Subject: Survey aircraft for our depots

Hello,

We map power lines, forests and quarries, and we fly and repair our own fleet. We need an electric fixed-wing drone that takes off and lands vertically, because most of our sites have no strip. We would take 120 a year.

The span is to be 3.5 m. Take-off mass must stay under 25 kg with everything aboard. With only its own camera it should fly for 2.5 hours. With a 2 kg sensor pod it should cover 130 km at 25 m/s. Both flights must land with at least 10% charge. The camera must look straight down, ahead and to both sides, and up to 10° above the horizon.

Our pods are 40 mm deep. They have four M4 screws on a 50 mm square and a 12 mm round connector in the middle, and they hang under the belly.

It lands in clearings, in wind up to 8 m/s, at up to 1 m/s and sometimes a few degrees off level. Summers reach 40 °C, and a shower may catch it on the way home.

One person carries it in a van, so no piece may be longer than 1.5 m once it is taken apart. It should be ready to fly in ten minutes.

We pay for every repair. Propellers, motors, their controllers, servos, landing gear and outer wings must change at the depot with hand tools and without gluing.

We aim at 16,000 euros an aircraft, without the pod. The maker is a small plastics and light-metal shop. It has no composite laminating, and at this volume nobody will pay for steel injection moulds.

Regards,
Fleet manager

# The design

**What the flights ask for**

I size at 21.5 kg: an aircraft of about 19.5 kg and the 2 kg pod.

- Hover: 211 N, or 53 N on each of four rotors.
- A 3 g pull-up: 633 N on 0.71 m² of wing. By area, each outer panel takes 170 N.
- Top speed for control loads: 35 m/s, where the air pressure is 750 Pa.
- Energy: two 6-cell packs in series hold 32 Ah at 45.6 V, or 1.46 kWh in 7 kg. Take-off and landing get 4 Ah. With 10% kept back, 2.5 hours allow (28.8 − 4) / 2.5 = 9.9 A.

**How to rise and then cruise**

| Option | At these limits | Verdict |
|---|---|---|
| Tail-sitter | In 8 m/s the upright wing catches about 33 N, 16% of the weight, just at landing | Loses |
| Tilting front rotors | Saves the 0.6 kg cruise drive, but adds two loaded pivots that wear, and a jam loses the aircraft | Loses |
| Four fixed lift rotors and a pusher | Carries 1.9 kg of idle lift drives, but nothing tilts | Chosen |

The lift rotors hang under two booms. Above them, each would blow its fast wake onto a boom some 35 mm wide. Below, the boom meets only the slower inflow. The price is propellers that turn less than 120 mm above the grass.

All five propellers are 20 inch. The booms stand at y ±551, so a rear lift disc and the pusher's disc pass 61 mm apart in the pusher's plane. Diagonal rotors turn alike, so their torque gives yaw.

The fins lean in by 44°. Upright ones would need a stabiliser 1.1 m wide between the booms; these need 0.74 m.

**A wing without laminating**

| Skin | Consequence | Verdict |
|---|---|---|
| Laminated carbon | The maker cannot laminate | Out |
| Sintered nylon, 1.6 mm | 1.6 kg/m², and many joints | Small shells only |
| Polycarbonate sheet, 1 mm | 1.2 kg/m², from cheap moulds | Chosen |

Sheet this thin buckles easily, so routed foam cores back it and bought carbon tubes carry the bending. The panel's 14 × 12 mm spar is worst just outside the joiners, at y 945: 107 N × 0.35 m / 124 mm³ = 300 MPa if it works alone. The 17.9 × 14 mm main joiner sees 170 N × 0.5 m / 352 mm³ = 240 MPa.

The panels part at y 600. With its joiners, each is 1.36 m long.

**Booms that keep the rotors upright**

The boom tube is 20 mm square, since a round one could be bonded at any angle about its length. At the main saddle, 95 N × 0.38 m / 637 mm³ gives 57 MPa. Milled mounts plug into the tube and bridge the motors. Milled saddles hold it under both spars, with screwed caps.

**Torque needed and given**

| Axis | Needed, N m | Rated / peak, N m |
|---|---|---|
| Lift rotor, hover | 1.7 | 1.95 / 2.8 |
| Pusher, 25 m/s | 485 W / 733 rad/s = 0.66 | 1.6 / 3.2 |
| Aileron, 20° | 750 Pa × 0.027 m² × 0.042 m × 0.25 = 0.21 | 0.35 / 1.0 |
| Elevator half, 25° | 0.11 | 0.18 / 0.5 |
| Rudder, 25° | 0.07 | 0.18 / 0.5 |
| Camera tilt, 3 g, 3 mm off balance | 0.013 | 0.04 / 0.06 |

Servo arm and horn are both 14 mm, so the linkage passes torque one to one. At peak torque a lift rotor gives 53 × 2.8 / 1.7 = 87 N, a thrust margin of about 1.65. Motors bring their own bearings. The structure is loaded for 95 N a rotor.

**Landing on springs**

Each pair of legs is one bow of 4 mm spring steel. At 50 N/mm a leg, 1 m/s presses them in by about 11 mm with some 570 N each. At the clamp, 570 N × 0.1 m / (33 × 4² / 6 mm³) = 650 MPa, against a yield of 1200. Straps clamp the bow between rubber pads, so it has no hole to crack from and unbolts.

The pod ends 24 mm above the ground, so 13 mm remain in a level landing. The pusher reaches 309 mm below the wing plane and the feet only 192 mm, so it must park level. Longer legs would cost mass and drag on every flight.

**Camera and packs**

The camera ball hangs under a cut-away chin on four soft dampers. With 3.2 N/mm and about 0.28 kg they bounce at 17 Hz, against the rotors' 85 Hz. Pan turns endlessly on a slip ring.

Each 182 × 94 mm pack drops through the front hatch's 190 × 114 mm opening. The rear pack slides aft between foam pads, and the front one is strapped down.

A hatch laid bare on its frame would let rain run in over the packs and the power board. So each closes on a ring of closed-cell foam, 3 mm wide and squeezed from 2 mm to 1.5.

**Pieces and processes at 120 a year**

| Family | Material | Process | What it asks of the shape |
|---|---|---|---|
| Large shells, skins | Polycarbonate | Formed in hollow moulds, trimmed, painted | Draft on steep sides, open shapes |
| Nose, cowl, hatches, fins, flaps, brackets | PA12 | Sintered | Ways out for powder |
| Frames, ribs, trays | Phenolic laminate | Routed | Relieved tenon corners |
| Cores | Rigid foam | Routed from two sides | Rounded inside corners |
| Mounts; saddles | 7075; 6061 aluminium | Milled | Cutter access |
| Collars, sockets, axle | 6061 aluminium | Turned | Round about one axis |
| Legs | Spring steel | Laser-cut, bent, rolled | One thickness |

Tubes, motors, controllers, servos, propellers, packs and electronics are bought, apart from the power board.

**Leads**

Battery leads run down the right side channel to a board with a 300 A fuse. Lift controllers sit in the wing beside the booms, with their fins and own fans in the open air below. At the 27 W of a hover and 0.7 W/K they settle 39 K above the air. Outer panels, booms, tail, nose, lift motors and servos all have plugs.

**Assembly and repair**

Frames and the battery tray are tenoned and bonded first. Spars, ribs, tub, lower skins and cores follow, and the upper shell closes the body. Everything fitted in the fuselage afterwards passes through the hatches. In the field, each panel takes one M4 screw and the tail two threaded collars, each with a set screw.

On foam tape, the cruise controller would need new adhesive at every change. A hook-and-loop strap holds it instead, in two notches of the power shelf.

**Check against the brief**

Three changes called for below are not yet in the model: the camera, which may need one, still hangs at the present height on the present legs, the lift motors' plugs are still bonded to the boom tubes, and the cruise motor has no plug.

| Target | Verdict |
|---|---|
| Span 3.5 m | Met: 3.5 m |
| Under 25 kg | Sized at 21.5 kg; to be weighed. The budget without pod is 17 kg, but the pieces add up to about 18.3 kg before harness, adhesive and paint, so it must be worked out anew |
| 2.5 hours | To be tested. An estimated 9.5 A fits 9.9 A, but asks a lift-to-drag ratio near 17 with four parked rotors; a drag sum of the whole aircraft must back that first |
| 130 km with pod | To be tested; estimated 145 km with 20% left |
| Camera view | Met down and ahead: 90° down to 20° up. Missed to the sides above level: from about 2° up, the parked propellers and then the booms cross the picture. To ask the buyer before release: may the aircraft turn its nose toward such targets? If not, the camera must hang lower, on longer legs, and the 2.5 hours must be worked out again with the added drag |
| Pod interface | Met: four M4 on a 50 mm square round a 12 mm socket, and 24 mm under a 40 mm pod; the pod's clearance in a hard, banked landing is to be tested |
| 1 m/s landing | Met when level. Banked, pitched and with power cut, an estimated 1090 MPa leaves little; to be worked out with the strip's tolerances in thickness and yield, and to be tested |
| 8 m/s wind | To be tested |
| 40 °C | Lift controllers reach 79 °C by the sum above; to be tested |
| Showers | To be tested; there are drains, and a foam seal under each hatch |
| Pieces under 1.5 m | Met: 1.36 m for a panel; the body is 1.24 m with its tail off and its propellers along the booms |
| Ten minutes | To be tested |
| Repairs without glue | Met for the listed items but the drives. On the lift drives, one half of each plug belongs to the motor and the other to its controller, and the pair is bonded under the boom tube. Before release, lacing tape round the tube must hold it instead. The cruise motor's leads run unbroken through the firewall to its controller, and must get a plug between them. Spare legs come with their rubber pads bonded on. Reaching the cruise motor's screws through the rear hatch is to be tried. A torn skin costs a whole panel |
| 120 a year | Suits these processes; no injection moulds |
| 16,000 euros | Not costed; formed sheet, sintered nylon and bought tubes serve it, but parts and hours have yet to be added up |

Other weak spots:

- Full thrust on all five motors draws an estimated 304 A for seconds, just over the fuse's 300 A. Its melting curve has to be checked for that, at 40 °C too.
- The booms pitch by about 0.8° under tail load at 35 m/s: 20 N m on an estimated 1500 N m a radian. That stiffness must be measured, and the elevator's trim worked out with it, before the first fast flight.
- A pusher that fails to park level strikes the ground. So the autopilot turns it level by its parking sensor before the descent and holds it there until touchdown, against the wind too; whether the aircraft tips on a jammed one has to be tested.

design.py (build123d, millimetres) builds the pieces and their assembly, and ends with product, the parts list, where each made piece names the folder of its shop programs. Its other words: bodies: what moves as one, the first standing still; joins: how the copies of a body hold; joints: a tree, each at 0 in the pose drawn; loops: pins that close a linkage; cables: drawn only; order: each copy with the way it comes from, and how far; show: about six seconds of the product at work; yearly: how many are made in a year; spec: the ratings, loads, sizes and flows of such a product; drives: what moves each axis; tools: tool points with their payload; balances: it walks, flies, swims or balances. Part 1 of 5:

FILE: design.py
"""VTOL fixed-wing survey drone: four lift rotors under two booms, a pusher, and a raised tail.

Aircraft coordinates: x aft from the nose, y to the right wing, z up from the wing's chord plane.
"""
import functools
import math

from build123d import *


# ---------------------------------------------------------------- main sizes
HEIGHT = 296
BOOM_Y, BOOM_Z = 551, -26
ROTOR_X = (147, 875)
PUSHER_X, PUSHER_Z = 970, -55
NOSE_Z = -7
NOSE_JOINT, COWL_JOINT = 200, 880  # nose and cowl unscrew here
PANEL_Y, TIP_Y = 600, 1680  # the outer panels part at PANEL_Y
STAB_Z, STAB_LE, STAB_CHORD, STAB_T = 160, 1283, 118, 14.5
FIN_LEAN, FIN_LE, FIN_TE, FIN_T = 44, 1151, 1303, 17
STAB_Y = BOOM_Y - (STAB_Z - BOOM_Z) * math.tan(math.radians(FIN_LEAN))
ELBOW_R = 22
ELBOW_REACH = ELBOW_R * math.tan(math.radians(90 - FIN_LEAN) / 2)
FIN_SPAN = (STAB_Z - BOOM_Z) / math.cos(math.radians(FIN_LEAN)) - ELBOW_REACH

SKIN = 1.0
PRINTED = 1.6  # wall of the printed nose, cowl and hatches
BOND = 0.1  # adhesive between a shell and what it lies on
SEAM = 0.2  # where two shells butt
OVERRUN = 12  # a body runs this far past the shells that are cut from it
EDGE = 0.7  # half the thickness of a trailing edge

# Fuselage: x, half width, top, bottom, widest line, fullness above and below it
HULL = [(0, 4, -4, -10, -7, 2, 2), (4, 15, -1, -14, -7, 2, 2), (14, 30, 3, -20, -7, 2.1, 2), (35, 48, 8, -34, -8, 2.3, 2), (65, 62, 13, -53, -9, 2.6, 2.1),
        (105, 71, 16, -78, -10, 2.8, 2.3), (155, 75, 17, -106, -10, 3, 2.7), (205, 76, 17, -124, -10, 3, 3.4), (250, 76, 17, -127, -10, 3, 3.7), (310, 76, 17, -127, -10, 3, 3.7),
        (452, 76, 17, -127, 0, 3, 3.7), (670, 76, 17, -127, 0, 3, 3.7), (720, 76, 16, -127, -15, 3.1, 3.6), (790, 73, 12, -125, -32, 3.2, 3.4),
        (850, 65, 4, -118, -39, 3.2, 3.1), (900, 55, -6, -108, -46, 3, 2.8), (935, 43, -16, -95, -52, 2.7, 2.5), (953, 32, -26, -84, -55, 2.3, 2.2), (961, 20, -35, -75, -55, 2, 2)]
HULL_HALF = max(row[1] for row in HULL)
DRAFT = 2.5  # of the tub's and the booms' sides
# The line on which upper and lower shells part: x, z
PARTING = [(180, -10), (310, -10), (452, 0), (670, 0), (720, -15), (790, -32), (850, -39), (900, -46)]
# Centre wing: y, leading edge, trailing edge, thickness, camber
WING = [(0, 262, 735, 42, 5), (70, 296, 720, 41, 5), (110, 335, 706, 39, 5), (160, 376, 691, 36.5, 5.5), (220, 410, 677, 34.5, 6), (300, 432, 667, 33, 6),
        (400, 444, 665, 32, 6), (500, 453, 667, 31.5, 6), (PANEL_Y, 461, 670, 31, 6)]
WING_TIP = (TIP_Y, 556, 697, 19.5, 4)
# Winglet: y, z, cant, leading edge, trailing edge, thickness
WINGLET = [(1688, 0.5, 9, 560, 698, 17.5), (1696, 3, 27, 574, 700, 14), (1703, 8.5, 46, 594, 704, 10.5), (1708, 15.5, 58, 611, 708, 8.5), (1748, 80, 58, 695, 748, 4)]
# Boom: x, half width, top, bottom, fullness above and below its axis
BOOM = [(108, 4, -22, -29, 2, 2), (111, 14, -15, -35, 2.2, 2.2), (118, 25, -8, -41, 2.6, 2.6), (131, 31.5, -4, -44, 3, 3), (147, 33, -3, -45, 3, 3), (165, 31, -3, -45, 3, 3),
        (184, 23.5, -4, -44.5, 3, 2.8), (207, 17.5, -6, -44.5, 2.6, 2.5), (235, 16.5, -6.5, -44.5, 2.5, 2.5), (300, 17, -5.5, -44, 2.5, 2.6), (380, 18.5, -3, -44, 2.5, 3),
        (455, 20, -0.5, -46, 2.8, 3.8), (520, 20, 4, -46, 3.2, 4.6), (605, 20, 4, -44.5, 3.2, 4.6), (672, 20, -2, -44, 2.8, 3.8), (740, 18.5, -5, -44, 2.5, 3), (795, 16.5, -6.5, -44.5, 2.5, 2.5),
        (815, 17.5, -6, -44.5, 2.6, 2.5), (838, 23.5, -4, -45, 3, 2.8), (857, 31, -3.5, -46, 3, 3), (875, 33, -3.5, -46, 3, 3), (893, 31, -3.5, -46, 3, 3), (912, 23.5, -4, -44.5, 3, 2.7),
        (937, 15, -11, -41, 2.2, 2.1), (965, 13.5, -12.5, -39.5, 2, 2), (1027, 13.5, -12.5, -39.5, 2, 2)]
BOOM_ROWS = [(*r[:4], BOOM_Z, *r[4:]) for r in BOOM]

# ---------------------------------------------------------------- fuselage
PLATE, RIB = 3, 2
PLAY = 0.2  # of a tenon or a bonded tube
LEAD_IN = 0.6
RELIEF = 1.5  # the router's relief in a tenon's corners
FIREWALL_T = 6  # so stiff that the overhanging pusher's whirl lies far over its 7000 rpm
FRONT_X, REAR_X, FIREWALL_X = NOSE_JOINT + PLATE / 2, 680, COWL_JOINT - FIREWALL_T / 2  # frames
LEG_X = (306, 650)
SIDE_Y, SIDE_TOP, SIDE_BOTTOM, CHEEK_X, CHEEK_TENON = 51.5, -30, -111.5, 480, (-75, 24)
SIDE_TENONS = ((-60, 30), (-84, 16))  # z and length, in the front and the rear frame
TRAY_Z, TENON, END_TENON = -108, 24, 30
SHELF_Z, SHELF_HALF, DECK_Z = -96.5, (46, 36), -40.5  # power shelf and avionics tray
CHANNEL_Y = 62.5  # the harness runs between the side plates and the tub
PACK, PACK_X, HANDLE = (182, 94, 94), (310, 492), (160, 20, 1.2)  # 6S 32 Ah packs, end to end, each with a webbing handle
PACK_STOP, STOP_PEG, PACK_PAD, PAD_SQUEEZE = (16, 44, 34), (7, 14, 5), (40, 22, 10), 2.5  # before and behind them; pegs: x, y, diameter
# The rear pack slides in between foam pads, which hold it and give as it swells: it has 5.5 of room under the spar, and 3 at each side
RAIL, RAIL_X, RAIL_PAD, RAIL_GAP, SIDE_PAD = (40, 15, 8), (450, 568), (16, 12, 11), 9, (150, 10, 4)  # a rail pad's sole, width and height, and the gap that it is squeezed to
RAIL_Z = TRAY_Z + PLATE / 2 + PACK[2] + RAIL_GAP
STRAP, STRAP_X = (25, 1.5), (255, 365)  # both round the front pack, which shuts the rear one in
PLUG, PLUG_Y, PLUG_PINS, MAIN_LEAD = (76, 42, 20), 35, 20, 8  # a mated QS12 pair, and its 6 AWG leads; both lie on the front pack, right under the hatch
NOSE_SCREWS, COWL_SCREWS = ((38, 3), (30, -84)), ((44, -30), (42, -80))  # y, z
NOSE_CABLES, NOSE_PLUG = (63, -29, 12), 8  # y, z and diameter of the nose's plugs, and their length
SEAM_STRIP, SEAM_STRIPS_X = (20, 1.2), ((204, 292), (724, 873))  # they lap the fuselage's side seams from inside
GROOVES, GROOVE_X, GROOVE = (-42, 0, 42), (78, 180), (5, 0.8)
NOSE_PANEL, PANEL_SEAM = ((68, 48), (190, 57)), 1  # the seam round the grooves: x and half width at both ends; the panel is one with the nose
VENT_X, VENT_Y, VENT = 228, 60, (30, 8)
NOSE_SHELF_Z, NOSE_UNIT_X, NOSE_UNIT_Y = -24, 168, 40
ARMING = (165, -45, 12)  # x, z, diameter, on the right side
PITOT = (-72, 18, 5, 2)  # tip, tail, outside, bore
STATIC = (128, -62, -19)  # the nipple of the static port in the left side
# Hatches: front, back, half width, screw, and the end (-1 front, 1 back) that has the tongue
FRONT_HATCH, REAR_HATCH = (210, 424, 62, 414, -1), (690, 866, 48, 752, 1)
HATCH_T, HATCH_LIP, HATCH_SEAT, HATCH_FRAME, HATCH_BOSS = 1.7, 5, 3.2, 5, 5.5
HATCH_SEAL = (3, 2)  # width and free thickness; it is squeezed to HATCH_SEAT - HATCH_T
HATCH_POST = 10  # it stands on the avionics tray and takes the rear hatch's screw, so that the whole opening is free
DIMPLE = (270, -33, 24)  # finger recess in the front hatch: x, y, diameter
NAIL_GRIP = (18, 4, 1.5)  # a groove to the left of each hatch's screw: reach, width, depth
BELLY_Z = -128  # the payload mount's face, just proud of the belly
PAYLOAD_X, PAYLOAD_PITCH, PAYLOAD_POST, PAYLOAD_SOCKET = 510, 50, 12, (12, 14)  # four M4 and a socket in the belly, for a pod up to 40 deep
TRAY_TENONS = (LEG_X[0], 420, PAYLOAD_X, LEG_X[1])  # they carry the legs, the packs and the payload into the side plates
PAYLOAD_WAY = (609, 621)  # its leads pass the battery tray here
LEG_Z, LEG_T, LEG_CLAMP, LEG_BLOCK, LEG_STRAP = -124, 4, 20, (55, 96), (12, 3)  # two straps clamp each bow in a channel of its block, so that the spring has no hole
LEG_RUBBER, LEG_GAP, LEG_RIB, LEG_BOLT, LEG_NUT_Z = (12, 3), 2.6, (3, 1.4), 21.5, 4  # a bow bears only on the rubber pads that are bonded to it; they are squeezed to LEG_GAP, so that its middle bends freely
LEG_FLAT, LEG_BOW, LEG_ANGLE, LEG_SHIN, LEG_ANKLE, LEG_FOOT = 42, 62, 76, 4, 18, 12  # along the middle of the strip; hard strip takes no sharper ankle
LEG_WIDTH, LEG_RAKE = (33, 26, 9), 20  # widths between the clamps, at the end of the flat and at the shin
BOARD_X, BOARD, BOARD_HOLES, SPACER = 763, (134, 76, 3), (124, 66), 5  # power board
BOARD_Z = SHELF_Z + PLATE / 2 + SPACER
FUSE, FUSE_BLADE, FUSE_PITCH, FUSE_Y = (29, 19, 11), (68, 16, 2), 50.8, 8  # a MEGA link: body, blades and its two M8 holes
TERMINALS = ((0, FUSE_Y), (FUSE_PITCH / 2, 28), (FUSE_PITCH, FUSE_Y))  # the battery's plus, its minus, and the motor bus behind the fuse
TERMINAL, TERMINAL_THREAD, TERMINAL_PINS = (16, 13.5), 12, (6, 2.54, 1.5)  # a brass block's width and height; the depth of its M8; rows, pitch and holes of its pins
LUG, LUG_ANGLE, GUARD = (14, 2.5, 32, 11), 140, (1.8, 9, 13)  # a lug's width, thickness, reach and barrel; its guard's wall, height over the terminal and reach
OUTLETS_X, OUTLET_Y, CAN_Y, PILOT_CAN_X = (-1, 10, 21, 32, 44), -14.5, -29, -9  # sockets for the five controllers, each with a CAN socket
OUTLET_PINS = [(7.2, 4.5)] * 4 + [(10.9, 6)]  # pitch and hole: XT60 for the lift controllers, XT90 for the cruise controller
SOCKETS = {"gimbal": (-63, 23), "payload": (-63, 13), "pilot 1": (-63, 2), "pilot 2": (-63, -15), "regulator": (-46, -34)}
AUTOPILOT, AUTOPILOT_X, PAD_T = (84, 44, 22), 802, 3
RADIO, RADIO_X, RECEIVER, RECEIVER_AT = (30, 50, 12), 727, (22, 14, 8), (840, 31)
REGULATOR, REGULATOR_X, CRUISE_ESC, CRUISE_ESC_X = (30, 56, 14), 656, (36, 66, 18), 851
ESC_STRAP, ESC_STRAP_X = 16, CRUISE_ESC_X + 7  # its width; it passes behind the leads on the cruise controller's top

# ---------------------------------------------------------------- wing
# The main spar also holds the booms in pitch: half its plies lie at 45 degrees, which with the skins gives 1500 N m a radian, or 0.8 degrees under the tail's trim
MAIN_SPAR, REAR_SPAR = (535, 5, 24, 18), (605, 3.8, 12, 10)  # x, z, outside, bore; the joiners fit the bores
SPAR_NOTCHES = [(x - d / 2 - 1, x + d / 2 + 1, z - d / 2 - 1) for x, z, d, _ in (MAIN_SPAR, REAR_SPAR)]  # in the tub's rim: front, back, floor
SPAR_LENGTH, JOINER_Y = 2 * PANEL_Y - 1, ((395, 945), (475, 945))
PANEL_SPAR, PANEL_SPAR_LENGTH = ((562, PANEL_Y + 0.5, 5.8), (595.5, 1660, 3.9), 14, 12), 988  # two points of its line, outside, bore
CENTRE_RIBS, PANEL_RIBS = (HULL_HALF + 1.1, 250, 420, PANEL_Y - 1.1), (PANEL_Y + 1.1, 770, 941, 1263, 1585)
ROOT_RIB_END = 672  # ahead of the crease between wing and fuselage
# Rigid foam cores back the leading edge's seam, and tie both skins to the spars all along. Over their widest window a skin buckles at 9 MPa; 3 g give it 5.5
CORE_GAP, CORE_NOSE, CORE_LAND, CORE_R, RIB_GAP, CORE_BACK = 0.15, 17, 7, 4.5, 10, 638
FLARE_WINDOWS = ((385, 385, 425, 85, 138), (431, 431, 471, 85, 215), (444, 459, 471, 262, 360))  # front at both ends, back, from y to y
CENTRE_WAY_Z, PANEL_WAY, PANEL_LEADS = 10.5, (30, 7), (12.2, 5)  # roof of the leads' ways; width and roof along the panel's spar; the leads beside it, and their z
WING_PLUG, TAIL_LEAD_X, TAIL_LEAD_WAY = (585, 5, 20, 8), 622, (12, 6)  # x, z, width, height; the way of the tail's lead lets its plug through
ROOT_CORNER, ROOT_CREASE = (680, 716), (322, 348)  # from x to x; the front hatch's frame is relieved under the crease
DRAINS = ((420, 104), (600, 104), (633, BOOM_Y))  # in the centre wing's lower skin
LOCK_X, LOCK_Y, LOCK_Z, TONGUE = 494, 586, 3, (16, 4)
SPIGOT, TIP_WAY = 14, Vector(0.06, 1, 0)  # of winglets and fins; the winglet slides in along the wing's sweep
PANEL_CORE = (PANEL_RIBS[0] + RIB / 2 + BOND, TIP_Y - SPIGOT - 1)  # from y to y
TIP_HOLLOW, TIP_SCREWS, TIP_HOLE = 6, ((610, 1673), (638, 1673)), 2.4  # two screws from below hold the winglet, which shuts the aileron's rod in
COMPASS, COMPASS_X, COMPASS_Z = (24, 6, 14), 586, 3.3  # one in each winglet's root, a metre from all heavy leads

# ---------------------------------------------------------------- booms and rotors
BOOM_TUBE, TUBE_CORNER, FORMERS_X = (20, 17), (2, 1), (235, 795)  # square, so that it keeps the rotors' axes upright; its corners outside and inside
TAIL_TUBE = (20, 17)  # round
SADDLE, SADDLE_SEAT, CLAMP_GAP, CLAMP_SCREW, CLAMP_DEPTH, CAP_T = (17, 32), 20.1, 0.6, 13, 11, 3
MOUNT_TOP, MOUNT_T, MOUNT_D, MOUNT_W, MOUNT_FOOT, MOUNT_REACH, MOUNT_SPIGOT = -8, 9, 40, 26, -11, 37, 28
MOUNT_SLOT, MOUNT_SLOT_X, MOUNT_SLOT_Z, MOUNT_GROOVE = 6, 21, -2, 1.5  # the way of the tail's lead
MOTOR_Z, MOTOR_D, MOTOR_H, MOTOR_PCD = MOUNT_TOP - MOUNT_T, 54, 40, 30  # four M4 on a 30 circle, as on motors of this class
PROP_Z = -63  # the tips pass 18 under the booms and rise by 9 at full thrust
PROP_HUB, PROP_SCREW, PROP_CAP = (28, 8), 9, (26, 3)  # two M3 at 18 and a 10 bore, as on 20 inch lift propellers
PROP_PITCH, PUSHER_PITCH, PUSHER_HUB = 203, 254, (30, 12)
BLADE = [(11, 17, 6), (24, 19, 6), (42, 27, 5), (65, 40, 4.5), (95, 46, 4), (135, 42, 3.4), (180, 34, 2.8), (220, 25, 2), (243, 17, 1.5), (254, 7, 1)]  # radius, chord, thickness
# x, side, angle from x, hand (1 turns counterclockwise, seen from above); diagonal rotors turn alike, so that torque gives yaw
ROTORS = [(ROTOR_X[0], 1, -53, -1), (ROTOR_X[0], -1, 53, 1), (ROTOR_X[1], 1, 57, 1), (ROTOR_X[1], -1, -58, -1)]
PUSHER_ANGLE = 19
LIFT_ESC, LIFT_ESC_X, LIFT_ESC_Y = (36, 66, 18), (497, 573), 468  # in the centre wing, with fins and fan in the open air under it
ESC_FINS, ESC_FAN = (10, 7), (35, 10)  # the fins' grooves and their depth; at 0.7 W/K a controller's 27 W warm it by 31 K in a hover of three minutes
ESC_SCREWS, ESC_LUG = (27, 76), (8, 2, 7.5)  # four M3; a lug's width and thickness, and how far it lies from the case's back
CRADLE_Z, CRADLE, CRADLE_LENGTH = 4.5, LIFT_ESC[0] + 2 * (PRINTED + PLAY), ESC_SCREWS[1] + ESC_LUG[0]
BOOM_PLUG, BOOM_PINS = (10, 16, 10), (7, 13, 5)  # the tail's lead mates by itself as the boom is clamped under the wing
MOTOR_PLUG, MOTOR_PLUG_X, BOOM_VENTS = (24, 22, 7), (468, 584), (430, 662)  # under the boom's tube; slots that let air to the motors and water out
SHELL_POSTS, SOCKET_SCREW_X, SHELL_HOLE = (226, 517, 804), 985, 2.7  # the lower shell unscrews, for plugs, leads and saddles
SHELL_PILOT = 1.7  # right through each post, for a 2.2 tapping screw
WING_SEAT_X = (455.5, 458, 463, 470, 480, 495, 520, 550, 580, 605, 625, 640, 652, 662)  # where the upper shell follows the wing
SOCKET_END, SOCKET_DEPTH, SOCKET_SEAT, COLLAR, COLLAR_THREAD = 1050, 60, 980, (1028, 1064, 32), 26  # M26 x 1
COLLAR_SCREW_X = 1053.5  # a set screw locks the collar on the ferrule
FERRULE, TAIL_TUBE_END, PLUG_FLANGE = (24, 7), 1205, (19.8, 1)  # the tail's plugs are coaxial, and seat on flanges

# ---------------------------------------------------------------- tail and control surfaces
STAB_END, STAB_SPAR, STAB_RIBS, STAB_BOX = 349, (1308, 8, 6, 354), (200, 332.5), 58  # spar: x, outside, bore, half length
FIN_FOOT, FIN_POD, FIN_WALL = 14, (1125, 26, 68), 1.1  # fin and foot part at FIN_FOOT
RUDDER_CUT, TAIL_LEAD_AT, TAIL_STRIP = 49, 1332, (12, 328)  # a strip laps the leading edge's seam from inside: its depth and length
TAIL_CHORD, TAIL_NOSE, TAIL_PIN = 38, 5.1, 2  # elevators and rudders
AILERON_CHORD, AILERON_PIN, AILERON_HORN_Y, AILERON_ROD_Y = 42, 3, 1195, (1685.8, 933.8)
FLAP_DOWEL, FLAP_PLAY = (8, 4, 20), (0.5, 2.5)  # the dowel that joins an aileron's halves: x, diameter, length; a flap's end play where it is located, and at its free end
ELEVATOR_HORN_Y, RUDDER_HORN, RUDDER_SPAN = 20, 95, (35, 255)
HINGE_GAP = 4.3  # the skins end this far ahead of a hinge line
HINGE_WEB = (10.5, 7.5)  # the rear webs of wing and stabiliser stand this far ahead of it
HORN, LINK, LINK_T, EYE, PIVOT_BORE = 14, 40, 1.5, 3.2, 3  # servo arm and horn are equal and parallel; the pushrod's eyes are reamed
# Each flap turns in two plain bushes, which are bonded while they sit on its rod. With the eyes, the rudders have 0.4 degrees of play, the elevators 0.5 and the ailerons 0.8
BUSH, RUNNING = (0.75, 3), 0.03  # wall and length; the play of a bush on its rod, and of a pivot screw in its eye
# Servo: case along the chord, along the hinge, thick, shaft from its front, the cover's distance from the hinge and its slope
WING_SERVO, TAIL_SERVO, COVER_T = (30, 30, 10, 7, 7.1, 3.4), (23.5, 17, 8, 6, 6.1, 2), 1
SERVO_SOCKET, SERVO_PLUG = (8, 10, 4), 7  # each servo plugs in under its cover; the room for its plug

# ---------------------------------------------------------------- gimbal
GIMBAL_X, GIMBAL_Z, BALL_R, BALL_HALF, BALL_SPLIT = 92, -86, 34, 29, 18
HOOD, CAMERA, LENS_D, WINDOW = (36, 40), (28, -18, 14), 24, (31, 1.5)
CAMERA_PAD, CAMERA_GAP, CAMERA_PLATE = (18, 4), 2.8, 20  # a square of foam behind the camera, the gap that it is squeezed to, and the plate that it sticks on
BAY_R, BAY_TAIL = 47, (145, 22)  # the opening in the chin
ARCH_Z, ARCH_X, ARCH_R = -50, (162, 178), 36  # its roof, its back edge above and below, and the corner between them
DAMPERS, DAMPER_Z, DAMPER = (60, 52), -6, (14, 14)  # the gimbal bounces on them at 17 Hz, a fifth of the rotors' 85
GIMBAL_PLATE_Z = DAMPER_Z - DAMPER[1] - PLATE / 2
PAN_MOTOR, PAN_SCREWS, TILT_MOTOR, TILT_SCREWS = (35, 18), (14.5, 10), (28, 14), 8.5
YOKE = (30, 39, 19, 36, 45)  # inside, outside, radius of the cheeks, underside and top of the bridge
YOKE_WAY, AXLE_BORE = (35.3, 40.5, 3.6), 7  # the leads' channel in it and in the tilt axle
JOURNAL = 10.01  # m6, for the 6800 bearing

# ---------------------------------------------------------------- frames of the hinged parts
# The right fin's plane: y runs from the boom up to the stabiliser, z points inboard and down
FIN_PLANE = Plane((0, BOOM_Y, BOOM_Z), x_dir=(1, 0, 0), z_dir=(0, -math.cos(math.radians(FIN_LEAN)), -math.sin(math.radians(FIN_LEAN))))
FIN_SWEEP = math.degrees(math.atan2(STAB_LE + STAB_CHORD - FIN_TE, FIN_SPAN))
FIN_FRAME = Plane.YZ.location * Rot(-3, 0, 13) * FIN_PLANE.location.inverse()  # the fin is drawn and printed upright
# A hinge's frame lies at its horn: x aft, y along the hinge, z out to the horn's side
ELEVATOR = Location(Plane((STAB_LE + STAB_CHORD - TAIL_CHORD, ELEVATOR_HORN_Y, STAB_Z), x_dir=(1, 0, 0), z_dir=(0, 0, -1)))
RUDDER = FIN_PLANE.location * Pos(FIN_TE, 0, 0) * Rot(0, 0, -FIN_SWEEP) * Pos(-TAIL_CHORD, RUDDER_HORN - TAIL_CHORD * math.tan(math.radians(FIN_SWEEP)), 0)


# ---------------------------------------------------------------- smooth bodies
def along(rows, x):
    """The row at x, on curves that pass through the given rows and never overshoot them."""
    k = max(0, min(sum(r[0] <= x for r in rows) - 1, len(rows) - 2))
    a, b = rows[k], rows[k + 1]
    h, t, out = b[0] - a[0], (x - a[0]) / (b[0] - a[0]), [x]
    for i in range(1, len(a)):
        rate = [(rows[j + 1][i] - rows[j][i]) / (rows[j + 1][0] - rows[j][0]) for j in (max(k - 1, 0), k, min(k + 1, len(rows) - 2))]
        p, q = (2 * u * v / (u + v) if u * v > 0 else 0 for u, v in zip(rate, rate[1:]))
        out.append((1 + 2 * t) * (1 - t) ** 2 * a[i] + t * (1 - t) ** 2 * h * p + t * t * (3 - 2 * t) * b[i] + t * t * (t - 1) * h * q)
    return out


def stations(rows, start, end, step):
    """Places from start to end, closer together where the rows change fast."""
    fine = [along(rows, start + (end - start) * i / 600) for i in range(601)]
    run = [0]
    for a, b in zip(fine, fine[1:]):
        run.append(run[-1] + math.hypot(b[0] - a[0], 3 * max(abs(v - u) for u, v in zip(a[1:4], b[1:4]))))
    count = max(round(run[-1] / step), 4)
    return [along(list(zip(run, (f[0] for f in fine))), run[-1] * i / count)[1] for i in range(count + 1)]


def oval(rows, x, wall=0.0, count=32):
    """Points (y, z) round the section at x, or round the room inside a wall."""
    _, half, top, bottom, mid, above, below = along(rows, x)
    grow = [wall * min(math.hypot(1, b - a), 2.5) for a, b in zip(along(rows, x - 0.5)[1:4], along(rows, x + 0.5)[1:4])]
    points = []
    for k in range(count):
        s, c = math.sin(2 * math.pi * k / count), -math.cos(2 * math.pi * k / count)
        high, n = (top - grow[1] - mid, above) if c > 0 else (mid - bottom - grow[2], below)
        r = (abs(s) ** n + abs(c) ** n) ** (-1 / n)
        lean = math.tan(math.radians(DRAFT)) * high * abs(c * r) * (half / HULL_HALF * (c < 0) if rows is HULL else min(2 * (n - 2), 1))
        points.append(((half - grow[0] - lean) * s * r, mid + high * c * r))
    return points


def oval_z(rows, x, y):
    """Height of the upper face over x, y."""
    _, half, top, _, mid, above, _ = along(rows, x)
    return mid + (top - mid) * (1 - abs(y / half) ** above) ** (1 / above)


def ring(points):
    return Wire([Edge.make_spline([Vector(p) for p in points], periodic=True, parameters=list(range(len(points) + 1)))])


def pod(rows, start, end, wall=0.0, step=30, first=0):
    sections = [[(x, y, z) for y, z in oval(rows, x, wall)] for x in stations(rows, start, end, step)]
    return Solid.make_loft([ring(points[first:] + points[:first]) for points in sections])


def foil_z(s, thick, camber, side):
    """Height of the upper (side 1) or lower (side -1) face at the part s of the chord."""
    line = camber * (s * (0.8 - s) / 0.16 if s < 0.4 else (0.2 + 0.8 * s - s * s) / 0.36)
    return line + side * (5 * thick * (0.2969 * math.sqrt(s) - 0.126 * s - 0.3516 * s ** 2 + 0.2843 * s ** 3 - 0.1036 * s ** 4) + EDGE * s)


def foil(le, te, thick, camber=0.0, wall=0.0, sweep=0.0, cut=None, skin=0, count=16):
    """Points (x, z) from the upper trailing edge round the nose to the lower one. With wall: the room inside; with cut: only as far aft as that x;
    with skin: the room under the upper (1) or lower (-1) skin alone, which opens to the other side at its tail."""
    chord = te - le
    last = (min(cut or te, te - abs(skin) * wall) - le) / chord
    while wall and not skin and foil_z(last, thick, 0, 1) < wall + 1.2:
        last -= 0.002
    points = []
    for k in range(-count, count + 1):
        side, s = (1 if k < 0 else -1), last * (1 - math.cos(0.8 * math.pi * k / count)) / (1 - math.cos(0.8 * math.pi))
        a, b = max(s - 1e-4, 0), s + 1e-4
        normal = Vector(side * (foil_z(a, thick, camber, side) - foil_z(b, thick, camber, side)), side * (b - a) * chord).normalized() if k else Vector(-1, 0)
        depth = wall * math.hypot(1, normal.X * sweep) * (1 - 2 * s ** 3 * (side == -skin))
        points.append((le + s * chord - normal.X * depth, foil_z(s, thick, camber, side) - normal.Y * depth))
    return points


def foil_wire(points):
    points = [Vector(p) for p in points]
    return Wire([Edge.make_spline(points, parameters=list(range(len(points)))), Edge.make_line(points[-1], points[0])])


def parting_z(x):
    return along(PARTING, x)[1]


def wing_row(y):
    if abs(y) <= PANEL_Y:
        return along(WING, abs(y))[1:]
    return along([WING[-1], WING_TIP], abs(y))[1:]


def wing_points(y, wall=0.0, cut=None, skin=0, centre=False):
    """The wing's section at y. The centre wing droops with the parting line toward the fuselage."""
    sweep = wing_row(abs(y) + 1)[0] - wing_row(y)[0]
    return [(x, z + parting_z(x) * centre) for x, z in foil(*wing_row(y), wall, sweep, cut, skin, 32 if centre else 16)]


def wing_z(x, y, side):
    le, te, thick, camber = wing_row(y)
    return foil_z((x - le) / (te - le), thick, camber, side) + parting_z(x) * (abs(y) < PANEL_Y)


def wing_mid(x, y):
    return (wing_z(x, y, 1) + wing_z(x, y, -1)) / 2


def wing_loft(ys, wall=0.0, skin=0, centre=False, ruled=False):
    return Solid.make_loft([foil_wire([(x, y, z) for x, z in wing_points(y, wall, None, skin, centre)]) for y in ys], ruled)


@functools.cache
def hull(wall=0.0, start=NOSE_JOINT - OVERRUN, end=COWL_JOINT + OVERRUN):
    return pod(HULL, start, end, wall)


@functools.cache
def centre_wing(wall=0.0, skin=0):
    half = [0, 28, 56, 84, 112, 142, 174, 210, 250, 300, 360, 420, 480, 540, PANEL_Y, PANEL_Y + 60]
    return wing_loft([-y for y in half[:0:-1]] + half, wall, skin, True)


@functools.cache
def outer_wing(wall=0.0, skin=0, bays=6, ruled=False):
    return wing_loft([PANEL_Y - OVERRUN + (TIP_Y - PANEL_Y + 2 * OVERRUN) * k / bays for k in range(bays + 1)], wall, skin, ruled=ruled)


@functools.cache
def centre_body(wall=0.0):
    """Fuselage and centre wing, blended."""
    return hull(wall).fuse(centre_wing(wall, int(wall > 0)))


@functools.cache
def boom_body(side, wall=0.0):
    """The body for the upper (1) or lower (-1) shell; its sections begin on the other side."""
    return pod(BOOM_ROWS, BOOM[0][0] + 1.2 * wall, BOOM[-1][0] + OVERRUN, wall, 15, 16 * (side < 0))


def stab_points(wall=0.0, cut=None, skin=0):
    return [(x, STAB_Z + z) for x, z in foil(STAB_LE, STAB_LE + STAB_CHORD, STAB_T, wall=wall, cut=cut, skin=skin)]


def stab_body(start, end, wall=0.0, cut=None, skin=0):
    return Solid.extrude(Face(foil_wire([(x, start, z) for x, z in stab_points(wall, cut, skin)])), Vector(0, end - start, 0))


def fin_row(s):
    return along([(0, FIN_LE, FIN_TE, FIN_T), (FIN_SPAN, STAB_LE, STAB_LE + STAB_CHORD, STAB_T)], s)[1:]


def block(x0, x1, y0, y1, z0, z1):
    return Solid.make_box(x1 - x0, y1 - y0, z1 - z0, Plane((x0, y0, z0)))


def rod(start, end, d):
    start, end = Vector(start), Vector(end)
    return Solid.make_cylinder(d / 2, (end - start).length, Plane(start, z_dir=end - start))


@functools.cache
def beside_parting(side, gap=BOND / 2):
    """All that lies above (1) or below (-1) the parting line."""
    xs = range(PARTING[0][0], PARTING[-1][0] + 1, 10)
    line = [Vector(x, -700, parting_z(x) + side * gap) for x in xs]
    corners = [line[-1], Vector(line[-1].X, -700, side * 200), Vector(line[0].X, -700, side * 200), line[0]]
    return Solid.extrude(Face(Wire([Edge.make_spline(line), *(Edge.make_line(a, b) for a, b in zip(corners, corners[1:]))])), Vector(0, 1400, 0))


def winglet_body():
    """The right winglet: a bend out of the wing's tip, then a straight blade."""
    wires = [foil_wire([(x, TIP_Y + SEAM, z) for x, z in wing_points(TIP_Y)])]
    for y, z, cant, le, te, thick in WINGLET:
        sin, cos = math.sin(math.radians(cant)), math.cos(math.radians(cant))
        wires.append(foil_wire([(x, y - h * sin, z + h * cos) for x, h in foil(le, te, thick, WING_TIP[4] * (thick / WING_TIP[3]) ** 2)]))
    return Solid.make_loft(wires[:-1]).fuse(Solid.make_loft(wires[-2:], True))


def fin_points(s, wall=0.0):
    """The fin's section at s; with wall, the room ahead of the hinges."""
    le, te, thick = fin_row(s)
    return foil(le, te, thick, wall=wall, sweep=(STAB_LE - FIN_LE) / FIN_SPAN, cut=te - RUDDER_CUT - wall if wall else None)


def fin_loft(start, end, wall=0.0):
    """A length of the fin, in its own plane."""
    return Solid.make_loft([foil_wire([(x, s, z) for x, z in fin_points(s, wall)]) for s in (start, end)], True)


def fin_bodies(wall=0.0):
    """The right fin, the elbow at its top and the stub that meets the stabiliser."""
    bend, section = math.radians(90 - FIN_LEAN), fin_points(FIN_SPAN, wall)
    wires = [foil_wire([(x, STAB_Y - ELBOW_REACH + (ELBOW_R - h) * math.sin(turn), STAB_Z - ELBOW_R + (ELBOW_R - h) * math.cos(turn)) for x, h in section])
             for turn in (bend * (1 - k / 4) for k in range(5))]
    wires.append(foil_wire([(x, STAB_END + (6 if wall else SEAM), STAB_Z - h) for x, h in section]))
    return [fin_loft(FIN_FOOT + (-1 if wall else BOND), FIN_SPAN, wall).moved(FIN_PLANE.location), Solid.make_loft(wires[:5]), Solid.make_loft(wires[4:], True)]


# ---------------------------------------------------------------- shared features
def aileron_hinge(y):
    """The point of the right aileron's hinge line at y."""
    ends = [Vector(x := wing_row(v)[1] - AILERON_CHORD, v, wing_mid(x, v)) for v in (PANEL_RIBS[2], PANEL_RIBS[4])]
    return ends[0] + (ends[1] - ends[0]) * ((y - ends[0].Y) / (ends[1].Y - ends[0].Y))


def aileron_frame():
    inboard = (aileron_hinge(0) - aileron_hinge(1000)).normalized()
    down = Vector(1, 0, 0).cross(inboard).normalized()
    return Location(Plane(aileron_hinge(AILERON_HORN_Y), x_dir=inboard.cross(down), z_dir=down))


AILERON = aileron_frame()
AILERON_ENDS = [(AILERON_HORN_Y - y) * (aileron_hinge(1) - aileron_hinge(0)).length for y in PANEL_RIBS[2:]]  # its three ribs, along its hinge


def servo_frame(hinge, servo):
    """A hinge's frame, turned until its xy plane lies along the servo's cover."""
    return hinge * Rot(0, servo[5], 0)


def servo_sizes(servo):
    """Front and back of the case, top of the case, end of its lug, height of the shaft, in the servo's frame."""
    front = -LINK - servo[3]
    return front, front + servo[0], -3.5, -9.5 - servo[1], servo[4] - COVER_T - servo[2] / 2


def cover_outline(servo, margin=0.0):
    front, back, _, end, _ = servo_sizes(servo)
    with BuildSketch() as sketch:
        with Locations(((front + back) / 2, end / 2 + 1)):
            RectangleRounded(back - front + 7 + 2 * margin, 18 - end + 2 * margin, 3 + margin)
    return sketch.sketch


def cover_screws(servo):
    front, back, _, end, _ = servo_sizes(servo)
    return [((front + back) / 2, y) for y in (end - 4.5, 6.5)]


def lug_screws(servo):
    front, back, _, end, _ = servo_sizes(servo)
    return [((front + back) / 2 + dx, end + 3) for dx in (-7, 7)]


def lead_exit(servo):
    """Where the servo's lead leaves it, and its way along the hinge."""
    front, back, top, end, shaft = servo_sizes(servo)
    return (Vector(back - 5, top, shaft), 1) if servo is WING_SERVO else (Vector(front + 4, end, shaft), -1)


def past_servo(servo, distance):
    """The point of the lead's way that lies so far from the servo."""
    point, way = lead_exit(servo)
    return point + Vector(0, distance * way, 0)


def prism(sketch, low, high, place=Location()):
    return Solid.extrude(sketch.face().moved(place * Pos(0, 0, low)), Plane(place).z_dir * (high - low))


def servo_seat(hinge, servo):
    """The pad that the cover seats on."""
    return prism(cover_outline(servo), servo[4] - COVER_T - 3, servo[4] - COVER_T, servo_frame(hinge, servo))


def servo_room(hinge, servo):
    """What a servo takes out of the piece that holds it: the cover's recess, its pocket, two pilots, the room for its plug and the seat of its socket."""
    front, back, _, end, shaft = servo_sizes(servo)
    frame, seat, (exit_at, way) = servo_frame(hinge, servo), servo[4] - COVER_T, lead_exit(servo)
    (x, y, _), wide, high = exit_at, (SERVO_SOCKET[0] + PLAY) / 2, (SERVO_SOCKET[2] + PLAY) / 2
    rooms = [block(front - 0.5, back + 0.5, end - 0.5, 2.5, seat - servo[2] - 0.5, seat + 1), block(x - wide - 0.4, x + wide + 0.4, *sorted((y, y + SERVO_PLUG * way)), shaft - high - 0.4, seat + 1),
             block(x - wide, x + wide, *sorted((y, y + 22 * way)), shaft - high, shaft + high)]
    rooms += [rod((x, y, seat - 7), (x, y, seat + 1), 1.7) for x, y in cover_screws(servo)]
    return [prism(cover_outline(servo, 0.4), seat, seat + 5, frame), *(r.moved(frame) for r in rooms)]


def mortise(length, across=PLATE):
    """The slot for a tenon, along x, with its corners relieved."""
    with BuildSketch() as sketch:
        Rectangle(length + PLAY, across + PLAY)
        with GridLocations(length + PLAY - 2, across + PLAY - 2, 2, 2):
            Circle(RELIEF)
    return sketch.sketch


def tenons(*spots, reach=PLATE):
    """Tenons and the reliefs at their roots, from x, y, length and the angle at which each points."""
    with BuildSketch() as tabs:
        for x, y, length, angle in spots:
            with Locations(Location((x, y, 0), angle)):
                Rectangle(2 * reach, length)
    with BuildSketch() as reliefs:
        for x, y, length, angle in spots:
            with Locations(Location((x, y, 0), angle) * Pos(1, 0)), GridLocations(0, length + 2, 1, 2):
                Circle(RELIEF)
    return tabs.sketch, reliefs.sketch


def window(x0, x1, y0, y1, radius=6):
    with BuildSketch() as sketch:
        with Locations(((x0 + x1) / 2, (y0 + y1) / 2)):
            RectangleRounded(x1 - x0, y1 - y0, radius)
    return sketch.sketch


def both_sides(points):
    return [(side * y, z) for y, z in points for side in (1, -1)]


def square_on(circle):
    return [(sx * circle / 8 ** 0.5, sy * circle / 8 ** 0.5) for sx in (1, -1) for sy in (1, -1)]


def flat_face(wire):
    face = Face(wire)
    return face if face.normal_at().Z > 0 else -face


def turned(profile, axis=Axis.X):
    """A solid of revolution from points (along, radius) about x, or (radius, along) about z."""
    with BuildPart() as part:
        with BuildSketch(Plane.XY if axis == Axis.X else Plane.XZ):
            add(flat_face(Wire.make_polygon(profile)))
        revolve(axis=axis)
    return part.part


def mirrored(piece):
    with BuildPart() as part:
        add(piece)
        mirror(about=Plane.XZ, mode=Mode.REPLACE)
    return part.part


def deck_z(x, y=0):
    """Height of the fuselage's back."""
    le, te = wing_row(y)[:2]
    return max(oval_z(HULL, x, y), wing_z(x, y, 1) if le < x < te else -99)


# ---------------------------------------------------------------- fuselage shells
def hatch_outline(hatch, margin=0.0):
    return window(hatch[0] - margin, hatch[1] + margin, -hatch[2] - margin, hatch[2] + margin, 12 + margin)


def tub_holes():
    with BuildSketch() as sketch:
        with Locations(*[(x, 0) for x in LEG_X]):
            RectangleRounded(LEG_BLOCK[0] + 2, LEG_BLOCK[1] + 2, 2)
        with Locations((VENT_X, VENT_Y), (VENT_X, -VENT_Y)):
            SlotOverall(*VENT)
        with Locations((PAYLOAD_X, 0)):
            Circle(PAYLOAD_SOCKET[0] / 2 + 2.5)
            with GridLocations(PAYLOAD_PITCH, PAYLOAD_PITCH, 2, 2):
                Circle(PAYLOAD_POST / 2 + 0.5)
    return sketch.sketch


def root_corner(start, end, side):
    """What the sheet leaves out where it wraps round the mould's edge between the fuselage's steep side and the wing."""
    wires = []
    for k in range(7):
        x, half, top, _, mid, above, _ = along(HULL, start + (end - start) * k / 6)
        y = half - SKIN
        for _ in range(5):
            z = wing_z(x, y, 1) - SKIN
            y = (half - SKIN) * (1 - (max(z - mid, 0) / (top - SKIN - mid)) ** above) ** (1 / above)
        wires.append(Wire.make_polygon([(x, side * (y + dy), z + dz) for dy, dz in ((-1, 1.4), (1.6, -0.4), (-1.5, -1.5))]))
    return Solid.make_loft(wires)


def make_upper_shell():
    """The fuselage's back and the centre wing's upper skin, in one."""
    with BuildPart() as part:
        add(centre_body())
        add(block(NOSE_JOINT + SEAM, COWL_JOINT - SEAM, SEAM / 2 - PANEL_Y, PANEL_Y - SEAM / 2, -200, 200), mode=Mode.INTERSECT)
        add(beside_parting(1), mode=Mode.INTERSECT)
        add(hull(SKIN), mode=Mode.SUBTRACT)
        add(centre_wing(SKIN, 1), mode=Mode.SUBTRACT)
        add([root_corner(*ROOT_CORNER, side) for side in (1, -1)], mode=Mode.SUBTRACT)
        add([prism(hatch_outline(hatch, 0.5), -25, 40) for hatch in (FRONT_HATCH, REAR_HATCH)], mode=Mode.SUBTRACT)
    return part.part


def make_tub():
    with BuildPart() as part:
        add(hull())
        add(block(NOSE_JOINT + SEAM, COWL_JOINT - SEAM, -100, 100, -200, 200), mode=Mode.INTERSECT)
        add(beside_parting(-1), mode=Mode.INTERSECT)
        add(hull(SKIN), mode=Mode.SUBTRACT)
        with BuildSketch(Plane.XY.offset(-140)):
            add(tub_holes())
        extrude(amount=70, mode=Mode.SUBTRACT)
        add([block(front, back, -100, 100, floor, 20) for front, back, floor in SPAR_NOTCHES], mode=Mode.SUBTRACT)
    return part.part


@functools.cache
def seam_strip(start, end):
    with BuildPart() as part:
        with BuildSketch(Plane.XZ):
            xs = [start + (end - start) * k / 4 for k in range(5)]
            Polygon(*[(x, parting_z(x) - SEAM_STRIP[0] / 2) for x in xs], *[(x, parting_z(x) + SEAM_STRIP[0] / 2) for x in xs[::-1]], align=None)
        extrude(amount=-HULL_HALF)
        add(hull(SKIN + 2 * BOND), mode=Mode.INTERSECT)
        add(hull(SKIN + 2 * BOND + SEAM_STRIP[1]), mode=Mode.SUBTRACT)
    return part.part


def make_right_front_seam_strip():
    return seam_strip(*SEAM_STRIPS_X[0])


def make_right_rear_seam_strip():
    return seam_strip(*SEAM_STRIPS_X[1])


def make_left_front_seam_strip():
    return mirrored(make_right_front_seam_strip())


def make_left_rear_seam_strip():
    return mirrored(make_right_rear_seam_strip())


def make_nose():
    """The payload nose: it carries gimbal, pitot, satellite antenna and arming button."""
    posts = [(GIMBAL_X + sx * DAMPERS[0] / 2, sy * DAMPERS[1] / 2) for sx in (1, -1) for sy in (1, -1)]
    with BuildPart() as kept:  # what stands inside the wall
        add(block(NOSE_JOINT - 3, NOSE_JOINT + 20, -90, 90, -140, 40))
        add(block(-5, 12, -90, 90, -140, 40))
        add(block(140, NOSE_JOINT, -90, 90, NOSE_SHELF_Z - 2, NOSE_SHELF_Z))
        add([rod((x, y, DAMPER_Z), (x, y, 30), 9) for x, y in posts])
        add([rod((NOSE_JOINT - 8, y, z), (NOSE_JOINT, y, z), 9) for y, z in both_sides(NOSE_SCREWS)])
        add(rod((ARMING[0], 64, ARMING[1]), (ARMING[0], 90, ARMING[1]), ARMING[2] + 5))
        add(rod(STATIC, (STATIC[0], -90, STATIC[2]), PITOT[3] + 2))
    with BuildPart() as grooves:
        with BuildSketch(Plane.XY.offset(2)) as panel:
            Polygon(*[(x, -y) for x, y in NOSE_PANEL], *NOSE_PANEL[::-1], align=None)
            fillet(panel.vertices(), 10)
            offset(amount=-PANEL_SEAM, mode=Mode.SUBTRACT)
            with Locations(*[(sum(GROOVE_X) / 2, y) for y in GROOVES]):
                SlotOverall(GROOVE_X[1] - GROOVE_X[0], GROOVE[0])
        extrude(amount=30)
        add(hull(0, 0, NOSE_JOINT).moved(Pos(0, 0, -GROOVE[1])), mode=Mode.SUBTRACT)
    with BuildPart() as part:
        add(hull(0, 0, NOSE_JOINT))
        add(hull(PRINTED, 8, NOSE_JOINT + 5).cut(kept.part), mode=Mode.SUBTRACT)
        add(grooves.part, mode=Mode.SUBTRACT)
        with BuildSketch(Plane.XY.offset(NOSE_SHELF_Z - 6)):  # the gimbal's opening
            with Locations((GIMBAL_X, 0)):
                Circle(BAY_R)
            with Locations((BAY_TAIL[0], 0)):
                Circle(BAY_TAIL[1])
            lean = math.asin((BAY_R - BAY_TAIL[1]) / (BAY_TAIL[0] - GIMBAL_X))
            (x0, y0), (x1, y1) = ((x + r * math.sin(lean), r * math.cos(lean)) for x, r in ((GIMBAL_X, BAY_R), BAY_TAIL))
            Polygon((x0, -y0), (x1, -y1), (x1, y1), (x0, y0), align=None)
        extrude(amount=-110, mode=Mode.SUBTRACT)
        with BuildSketch(Plane.XZ) as arch:  # the camera looks out to both sides
            Polygon((0, ARCH_Z), (0, BELLY_Z), (ARCH_X[1], BELLY_Z), (ARCH_X[0], ARCH_Z), align=None)
            fillet(arch.vertices().sort_by(Axis.X)[-2], ARCH_R)
        extrude(amount=HULL_HALF + 1, both=True, mode=Mode.SUBTRACT)
        with BuildSketch(Plane.YZ.offset(NOSE_JOINT)):  # the flange's windows
            add(window(-52, 52, NOSE_SHELF_Z + 0.5, -6, 5))
            add(window(-50, 50, -76, NOSE_SHELF_Z - 8, 14))
        extrude(amount=-3.2, mode=Mode.SUBTRACT)
        add([rod((NOSE_JOINT - 16, y, z), (NOSE_JOINT, y, z), NOSE_CABLES[2] + PLAY) for y, z in both_sides([NOSE_CABLES[:2]])], mode=Mode.SUBTRACT)
        with BuildSketch(Plane.XY.offset(NOSE_SHELF_Z + 1)):  # the harness passes down through the shelf
            with Locations(*[(NOSE_JOINT - 20, side * NOSE_CABLES[0]) for side in (1, -1)]):
                SlotOverall(30, 14)
        extrude(amount=-4, mode=Mode.SUBTRACT)
        add([rod((NOSE_JOINT - 7, y, z), (NOSE_JOINT, y, z), 4) for y, z in both_sides(NOSE_SCREWS)], mode=Mode.SUBTRACT)
        add([rod((x, y, DAMPER_Z), (x, y, DAMPER_Z + 6), 4) for x, y in posts], mode=Mode.SUBTRACT)
        add([rod((-1, 0, NOSE_Z), (13, 0, NOSE_Z), PITOT[2] + PLAY), rod(STATIC, (STATIC[0], -90, STATIC[2]), PITOT[3])], mode=Mode.SUBTRACT)
        add(rod((ARMING[0], 60, ARMING[1]), (ARMING[0], 90, ARMING[1]), ARMING[2] + PLAY), mode=Mode.SUBTRACT)
    return part.part


def make_cowl():
    """The tail cone round the cruise motor; cooling air leaves round the propeller's driver and through the slots below."""
    end = HULL[-1][0]
    with BuildPart() as kept:
        add(block(COWL_JOINT - 20, COWL_JOINT + 3, -90, 90, -140, 40))
        add([rod((COWL_JOINT, y, z), (COWL_JOINT + 8, y, z), 9) for y, z in both_sides(COWL_SCREWS)])
    with BuildPart() as part:
        add(hull(0, COWL_JOINT, end))
        add(hull(PRINTED, COWL_JOINT - 5, end - 2).cut(kept.part), mode=Mode.SUBTRACT)
        add(rod((COWL_JOINT - 1, 0, PUSHER_Z), (COWL_JOINT + 3.2, 0, PUSHER_Z), 78), mode=Mode.SUBTRACT)
        add(rod((end - 6, 0, PUSHER_Z), (end + 1, 0, PUSHER_Z), 35), mode=Mode.SUBTRACT)
        add([rod((COWL_JOINT, y, z), (COWL_JOINT + 7, y, z), 4) for y, z in both_sides(COWL_SCREWS)], mode=Mode.SUBTRACT)
        with BuildSketch(Plane.XY.offset(-120)):
            with Locations((COWL_JOINT + 36, 0)), GridLocations(0, 12, 1, 4):
                SlotOverall(36, 6)
        extrude(amount=38, mode=Mode.SUBTRACT)
    return part.part


@functools.cache
def back_under(hatch, wall=0.0):
    """The fuselage's solid top round a hatch, or the room under it."""
    return centre_body(wall) & block(hatch[0] - 11, hatch[1] + 11, -hatch[2] - 9, hatch[2] + 9, -24, 40)


def hatch_tongue(hatch):
    """The x of the opening's edge at the tongue, the way to it, and the height of the tongue's upper face."""
    way = hatch[4]
    edge = hatch[way > 0] - way * HATCH_LIP
    return edge, way, min(deck_z(edge + way * dx, 12) for dx in (0, 5)) - HATCH_FRAME - 0.3

def hatch_of(hatch, dimple=None):
    screw, top = hatch[3], deck_z(hatch[3])
    (edge, way, under), (reach, wide, deep) = hatch_tongue(hatch), NAIL_GRIP
    with BuildPart() as kept:
        add(rod((screw, 0, top - HATCH_BOSS), (screw, 0, 40), 12))
        add(block(screw - wide, screw + wide, -reach - 2, 0, top - deep - HATCH_T, 40))
        add(block(*sorted((edge - way * 1, edge - way * 4)), -12, 12, under - 2, 40))
        add(block(*sorted((edge - way * 4, edge + way * 4)), -12, 12, under - 2, under))
        if dimple:
            add(rod((*dimple[:2], deck_z(*dimple[:2]) - 4), (*dimple[:2], 40), dimple[2] + 4))
    with BuildPart() as part:
        add(back_under(hatch))
        add(prism(hatch_outline(hatch), -22, 40), mode=Mode.INTERSECT)
        add(back_under(hatch).moved(Pos(0, 0, -HATCH_T)).cut(kept.part), mode=Mode.SUBTRACT)
        add([rod((screw, 0, top - 2.5), (screw, 0, 40), 8.4), rod((screw, 0, top - 10), (screw, 0, 40), 4.5)], mode=Mode.SUBTRACT)
        with BuildSketch(Plane.XY.offset(top - deep)):
            with Locations((screw, -reach / 2)):
                SlotOverall(reach, wide, rotation=90)
        extrude(amount=5, mode=Mode.SUBTRACT)
        if dimple:
            add(rod((*dimple[:2], deck_z(*dimple[:2]) - 2.4), (*dimple[:2], 40), dimple[2]), mode=Mode.SUBTRACT)
    return part.part


def hatch_frame_of(hatch, boss):
    """The lip that is bonded under the back; with boss, its rear end takes the hatch's screw."""
    screw, top = hatch[3], deck_z(hatch[3])
    under = back_under(hatch).moved(Pos(0, 0, -HATCH_FRAME))
    with BuildPart() as part:
        add(back_under(hatch, SKIN + BOND))
        add(prism(hatch_outline(hatch, 6), -22, 40), mode=Mode.INTERSECT)
        add(prism(hatch_outline(hatch, 0.8), -21, 39).cut(back_under(hatch).moved(Pos(0, 0, -HATCH_SEAT))), mode=Mode.SUBTRACT)
        add(under.cut(rod((screw, 0, top - HATCH_BOSS - 8), (screw, 0, 40), 16)) if boss else under, mode=Mode.SUBTRACT)
        add(prism(window(hatch[0] + HATCH_LIP, screw - 9 if boss else hatch[1] - HATCH_LIP, HATCH_LIP - hatch[2], hatch[2] - HATCH_LIP, 7), -30, 40), mode=Mode.SUBTRACT)
        if boss:
            add(block(*ROOT_CREASE, -80, 80, -20, 40).cut(back_under(hatch, SKIN + 0.7)), mode=Mode.SUBTRACT)
            add([rod((screw, 0, top - HATCH_BOSS), (screw, 0, 40), 13), rod((screw, 0, top - 20), (screw, 0, 40), 5)], mode=Mode.SUBTRACT)
            reach, wide, deep = NAIL_GRIP
            add(block(screw - wide - 0.5, screw + wide + 0.5, -reach - 2.5, 0, top - 20, 40).cut(rod((screw, 0, top - 20), (screw, 0, top - deep - HATCH_T - 0.5), 16)), mode=Mode.SUBTRACT)
    return part.part


def make_front_hatch():
    return hatch_of(FRONT_HATCH, DIMPLE)


def make_rear_hatch():
    return hatch_of(REAR_HATCH)


def make_front_hatch_frame():
    return hatch_frame_of(FRONT_HATCH, True)


def make_rear_hatch_frame():
    return hatch_frame_of(REAR_HATCH, False)


def hatch_seal_of(hatch):
    """Closed-cell foam, cut flat and stuck on the frame's lip; it runs round outside the screw and the tongue."""
    wide, thick = HATCH_SEAL
    with BuildPart() as part:
        add(back_under(hatch).moved(Pos(0, 0, thick - HATCH_SEAT)))
        add(prism(hatch_outline(hatch), -22, 40), mode=Mode.INTERSECT)
        add(back_under(hatch).moved(Pos(0, 0, -HATCH_SEAT)), mode=Mode.SUBTRACT)
        add(prism(hatch_outline(hatch, -wide), -30, 45), mode=Mode.SUBTRACT)
    return part.part


def make_front_hatch_seal():
    return hatch_seal_of(FRONT_HATCH)


def make_rear_hatch_seal():
    return hatch_seal_of(REAR_HATCH)


def make_hatch_post():
    """Its flange lies under the avionics tray, at its origin."""
    r, high = HATCH_POST / 2, deck_z(REAR_HATCH[3]) - HATCH_BOSS - DECK_Z + PLATE / 2
    return turned([(2.5, -2), (r + 4, -2), (r + 4, 0), (r, 0), (r, high - 0.5), (r - 0.5, high), (2.5, high)], Axis.Z)


def make_pitot():
    """Ram air enters at the tip; the hose is pushed over the tail."""
    tip, tail, r, bore = PITOT[0], PITOT[1], PITOT[2] / 2, PITOT[3] / 2
    return turned([(tip, bore), (tail, bore), (tail, 1.5), (tail - 1, 1.8), (tail - 5, 1.8), (tail - 5, r), (tip + 4, r), (tip, 1.5)])


# ---------------------------------------------------------------- fuselage frames, trays and legs
def section_at(body, x, drop=0.0):
    """The section of a smooth body at x, drawn in y and z."""
    edge = body.intersect(Face.make_rect(400, 400, Plane.YZ.offset(x))).faces()[0].outer_wire()
    return flat_face(ring([(p.Y, p.Z - drop) for p in (edge.position_at(k / 64) for k in range(64))]))


def frame_outline(x):
    return section_at(hull(SKIN + BOND), x)


def make_front_frame():
    with BuildPart() as part:
        with BuildSketch():
            add(frame_outline(NOSE_JOINT))
            add([window(-44, 44, -25, -8), window(-11, 11, -68, -32)], mode=Mode.SUBTRACT)
            with Locations(*[Location((side * SIDE_Y, SIDE_TENONS[0][0], 0), 90) for side in (1, -1)]):
                add(mortise(SIDE_TENONS[0][1]), mode=Mode.SUBTRACT)
            with Locations((0, TRAY_Z)):
                add(mortise(END_TENON), mode=Mode.SUBTRACT)
            with Locations(*both_sides([NOSE_CABLES[:2]])):
                Circle((NOSE_CABLES[2] + PLAY) / 2, mode=Mode.SUBTRACT)
            with Locations(*both_sides(NOSE_SCREWS)):
                Circle(1.7, mode=Mode.SUBTRACT)
        extrude(amount=PLATE / 2, both=True)
    return part.part


def make_rear_frame():
    with BuildPart() as part:
        with BuildSketch():
            add(frame_outline(REAR_X + PLATE / 2))
            add(window(-43, 43, -88, 2, 12), mode=Mode.SUBTRACT)
            with Locations(*both_sides([(CHANNEL_Y - 1, -46)])):
                SlotOverall(58, 11, rotation=90, mode=Mode.SUBTRACT)
            with Locations(*[Location((side * SIDE_Y, SIDE_TENONS[1][0], 0), 90) for side in (1, -1)]):
                add(mortise(SIDE_TENONS[1][1]), mode=Mode.SUBTRACT)
            with Locations((0, TRAY_Z), (0, SHELF_Z)):
                add(mortise(END_TENON), mode=Mode.SUBTRACT)
        extrude(amount=PLATE / 2, both=True)
    return part.part


def make_firewall():
    with BuildPart() as part:
        with BuildSketch():
            add(frame_outline(COWL_JOINT + SEAM))
            with Locations((0, PUSHER_Z)):
                Circle(6, mode=Mode.SUBTRACT)
                with Locations(*square_on(MOTOR_PCD)):
                    Circle(2.25, mode=Mode.SUBTRACT)
                with PolarLocations(31, 7, -45, 315):  # cooling air
                    Circle(6, mode=Mode.SUBTRACT)
            with Locations((0, PUSHER_Z - 30)):
                SlotOverall(18, 9, mode=Mode.SUBTRACT)
            with Locations((0, SHELF_Z)):
                add(mortise(END_TENON), mode=Mode.SUBTRACT)
            with Locations(*both_sides(COWL_SCREWS)):
                Circle(1.7, mode=Mode.SUBTRACT)
        extrude(amount=FIREWALL_T / 2, both=True)
    return part.part
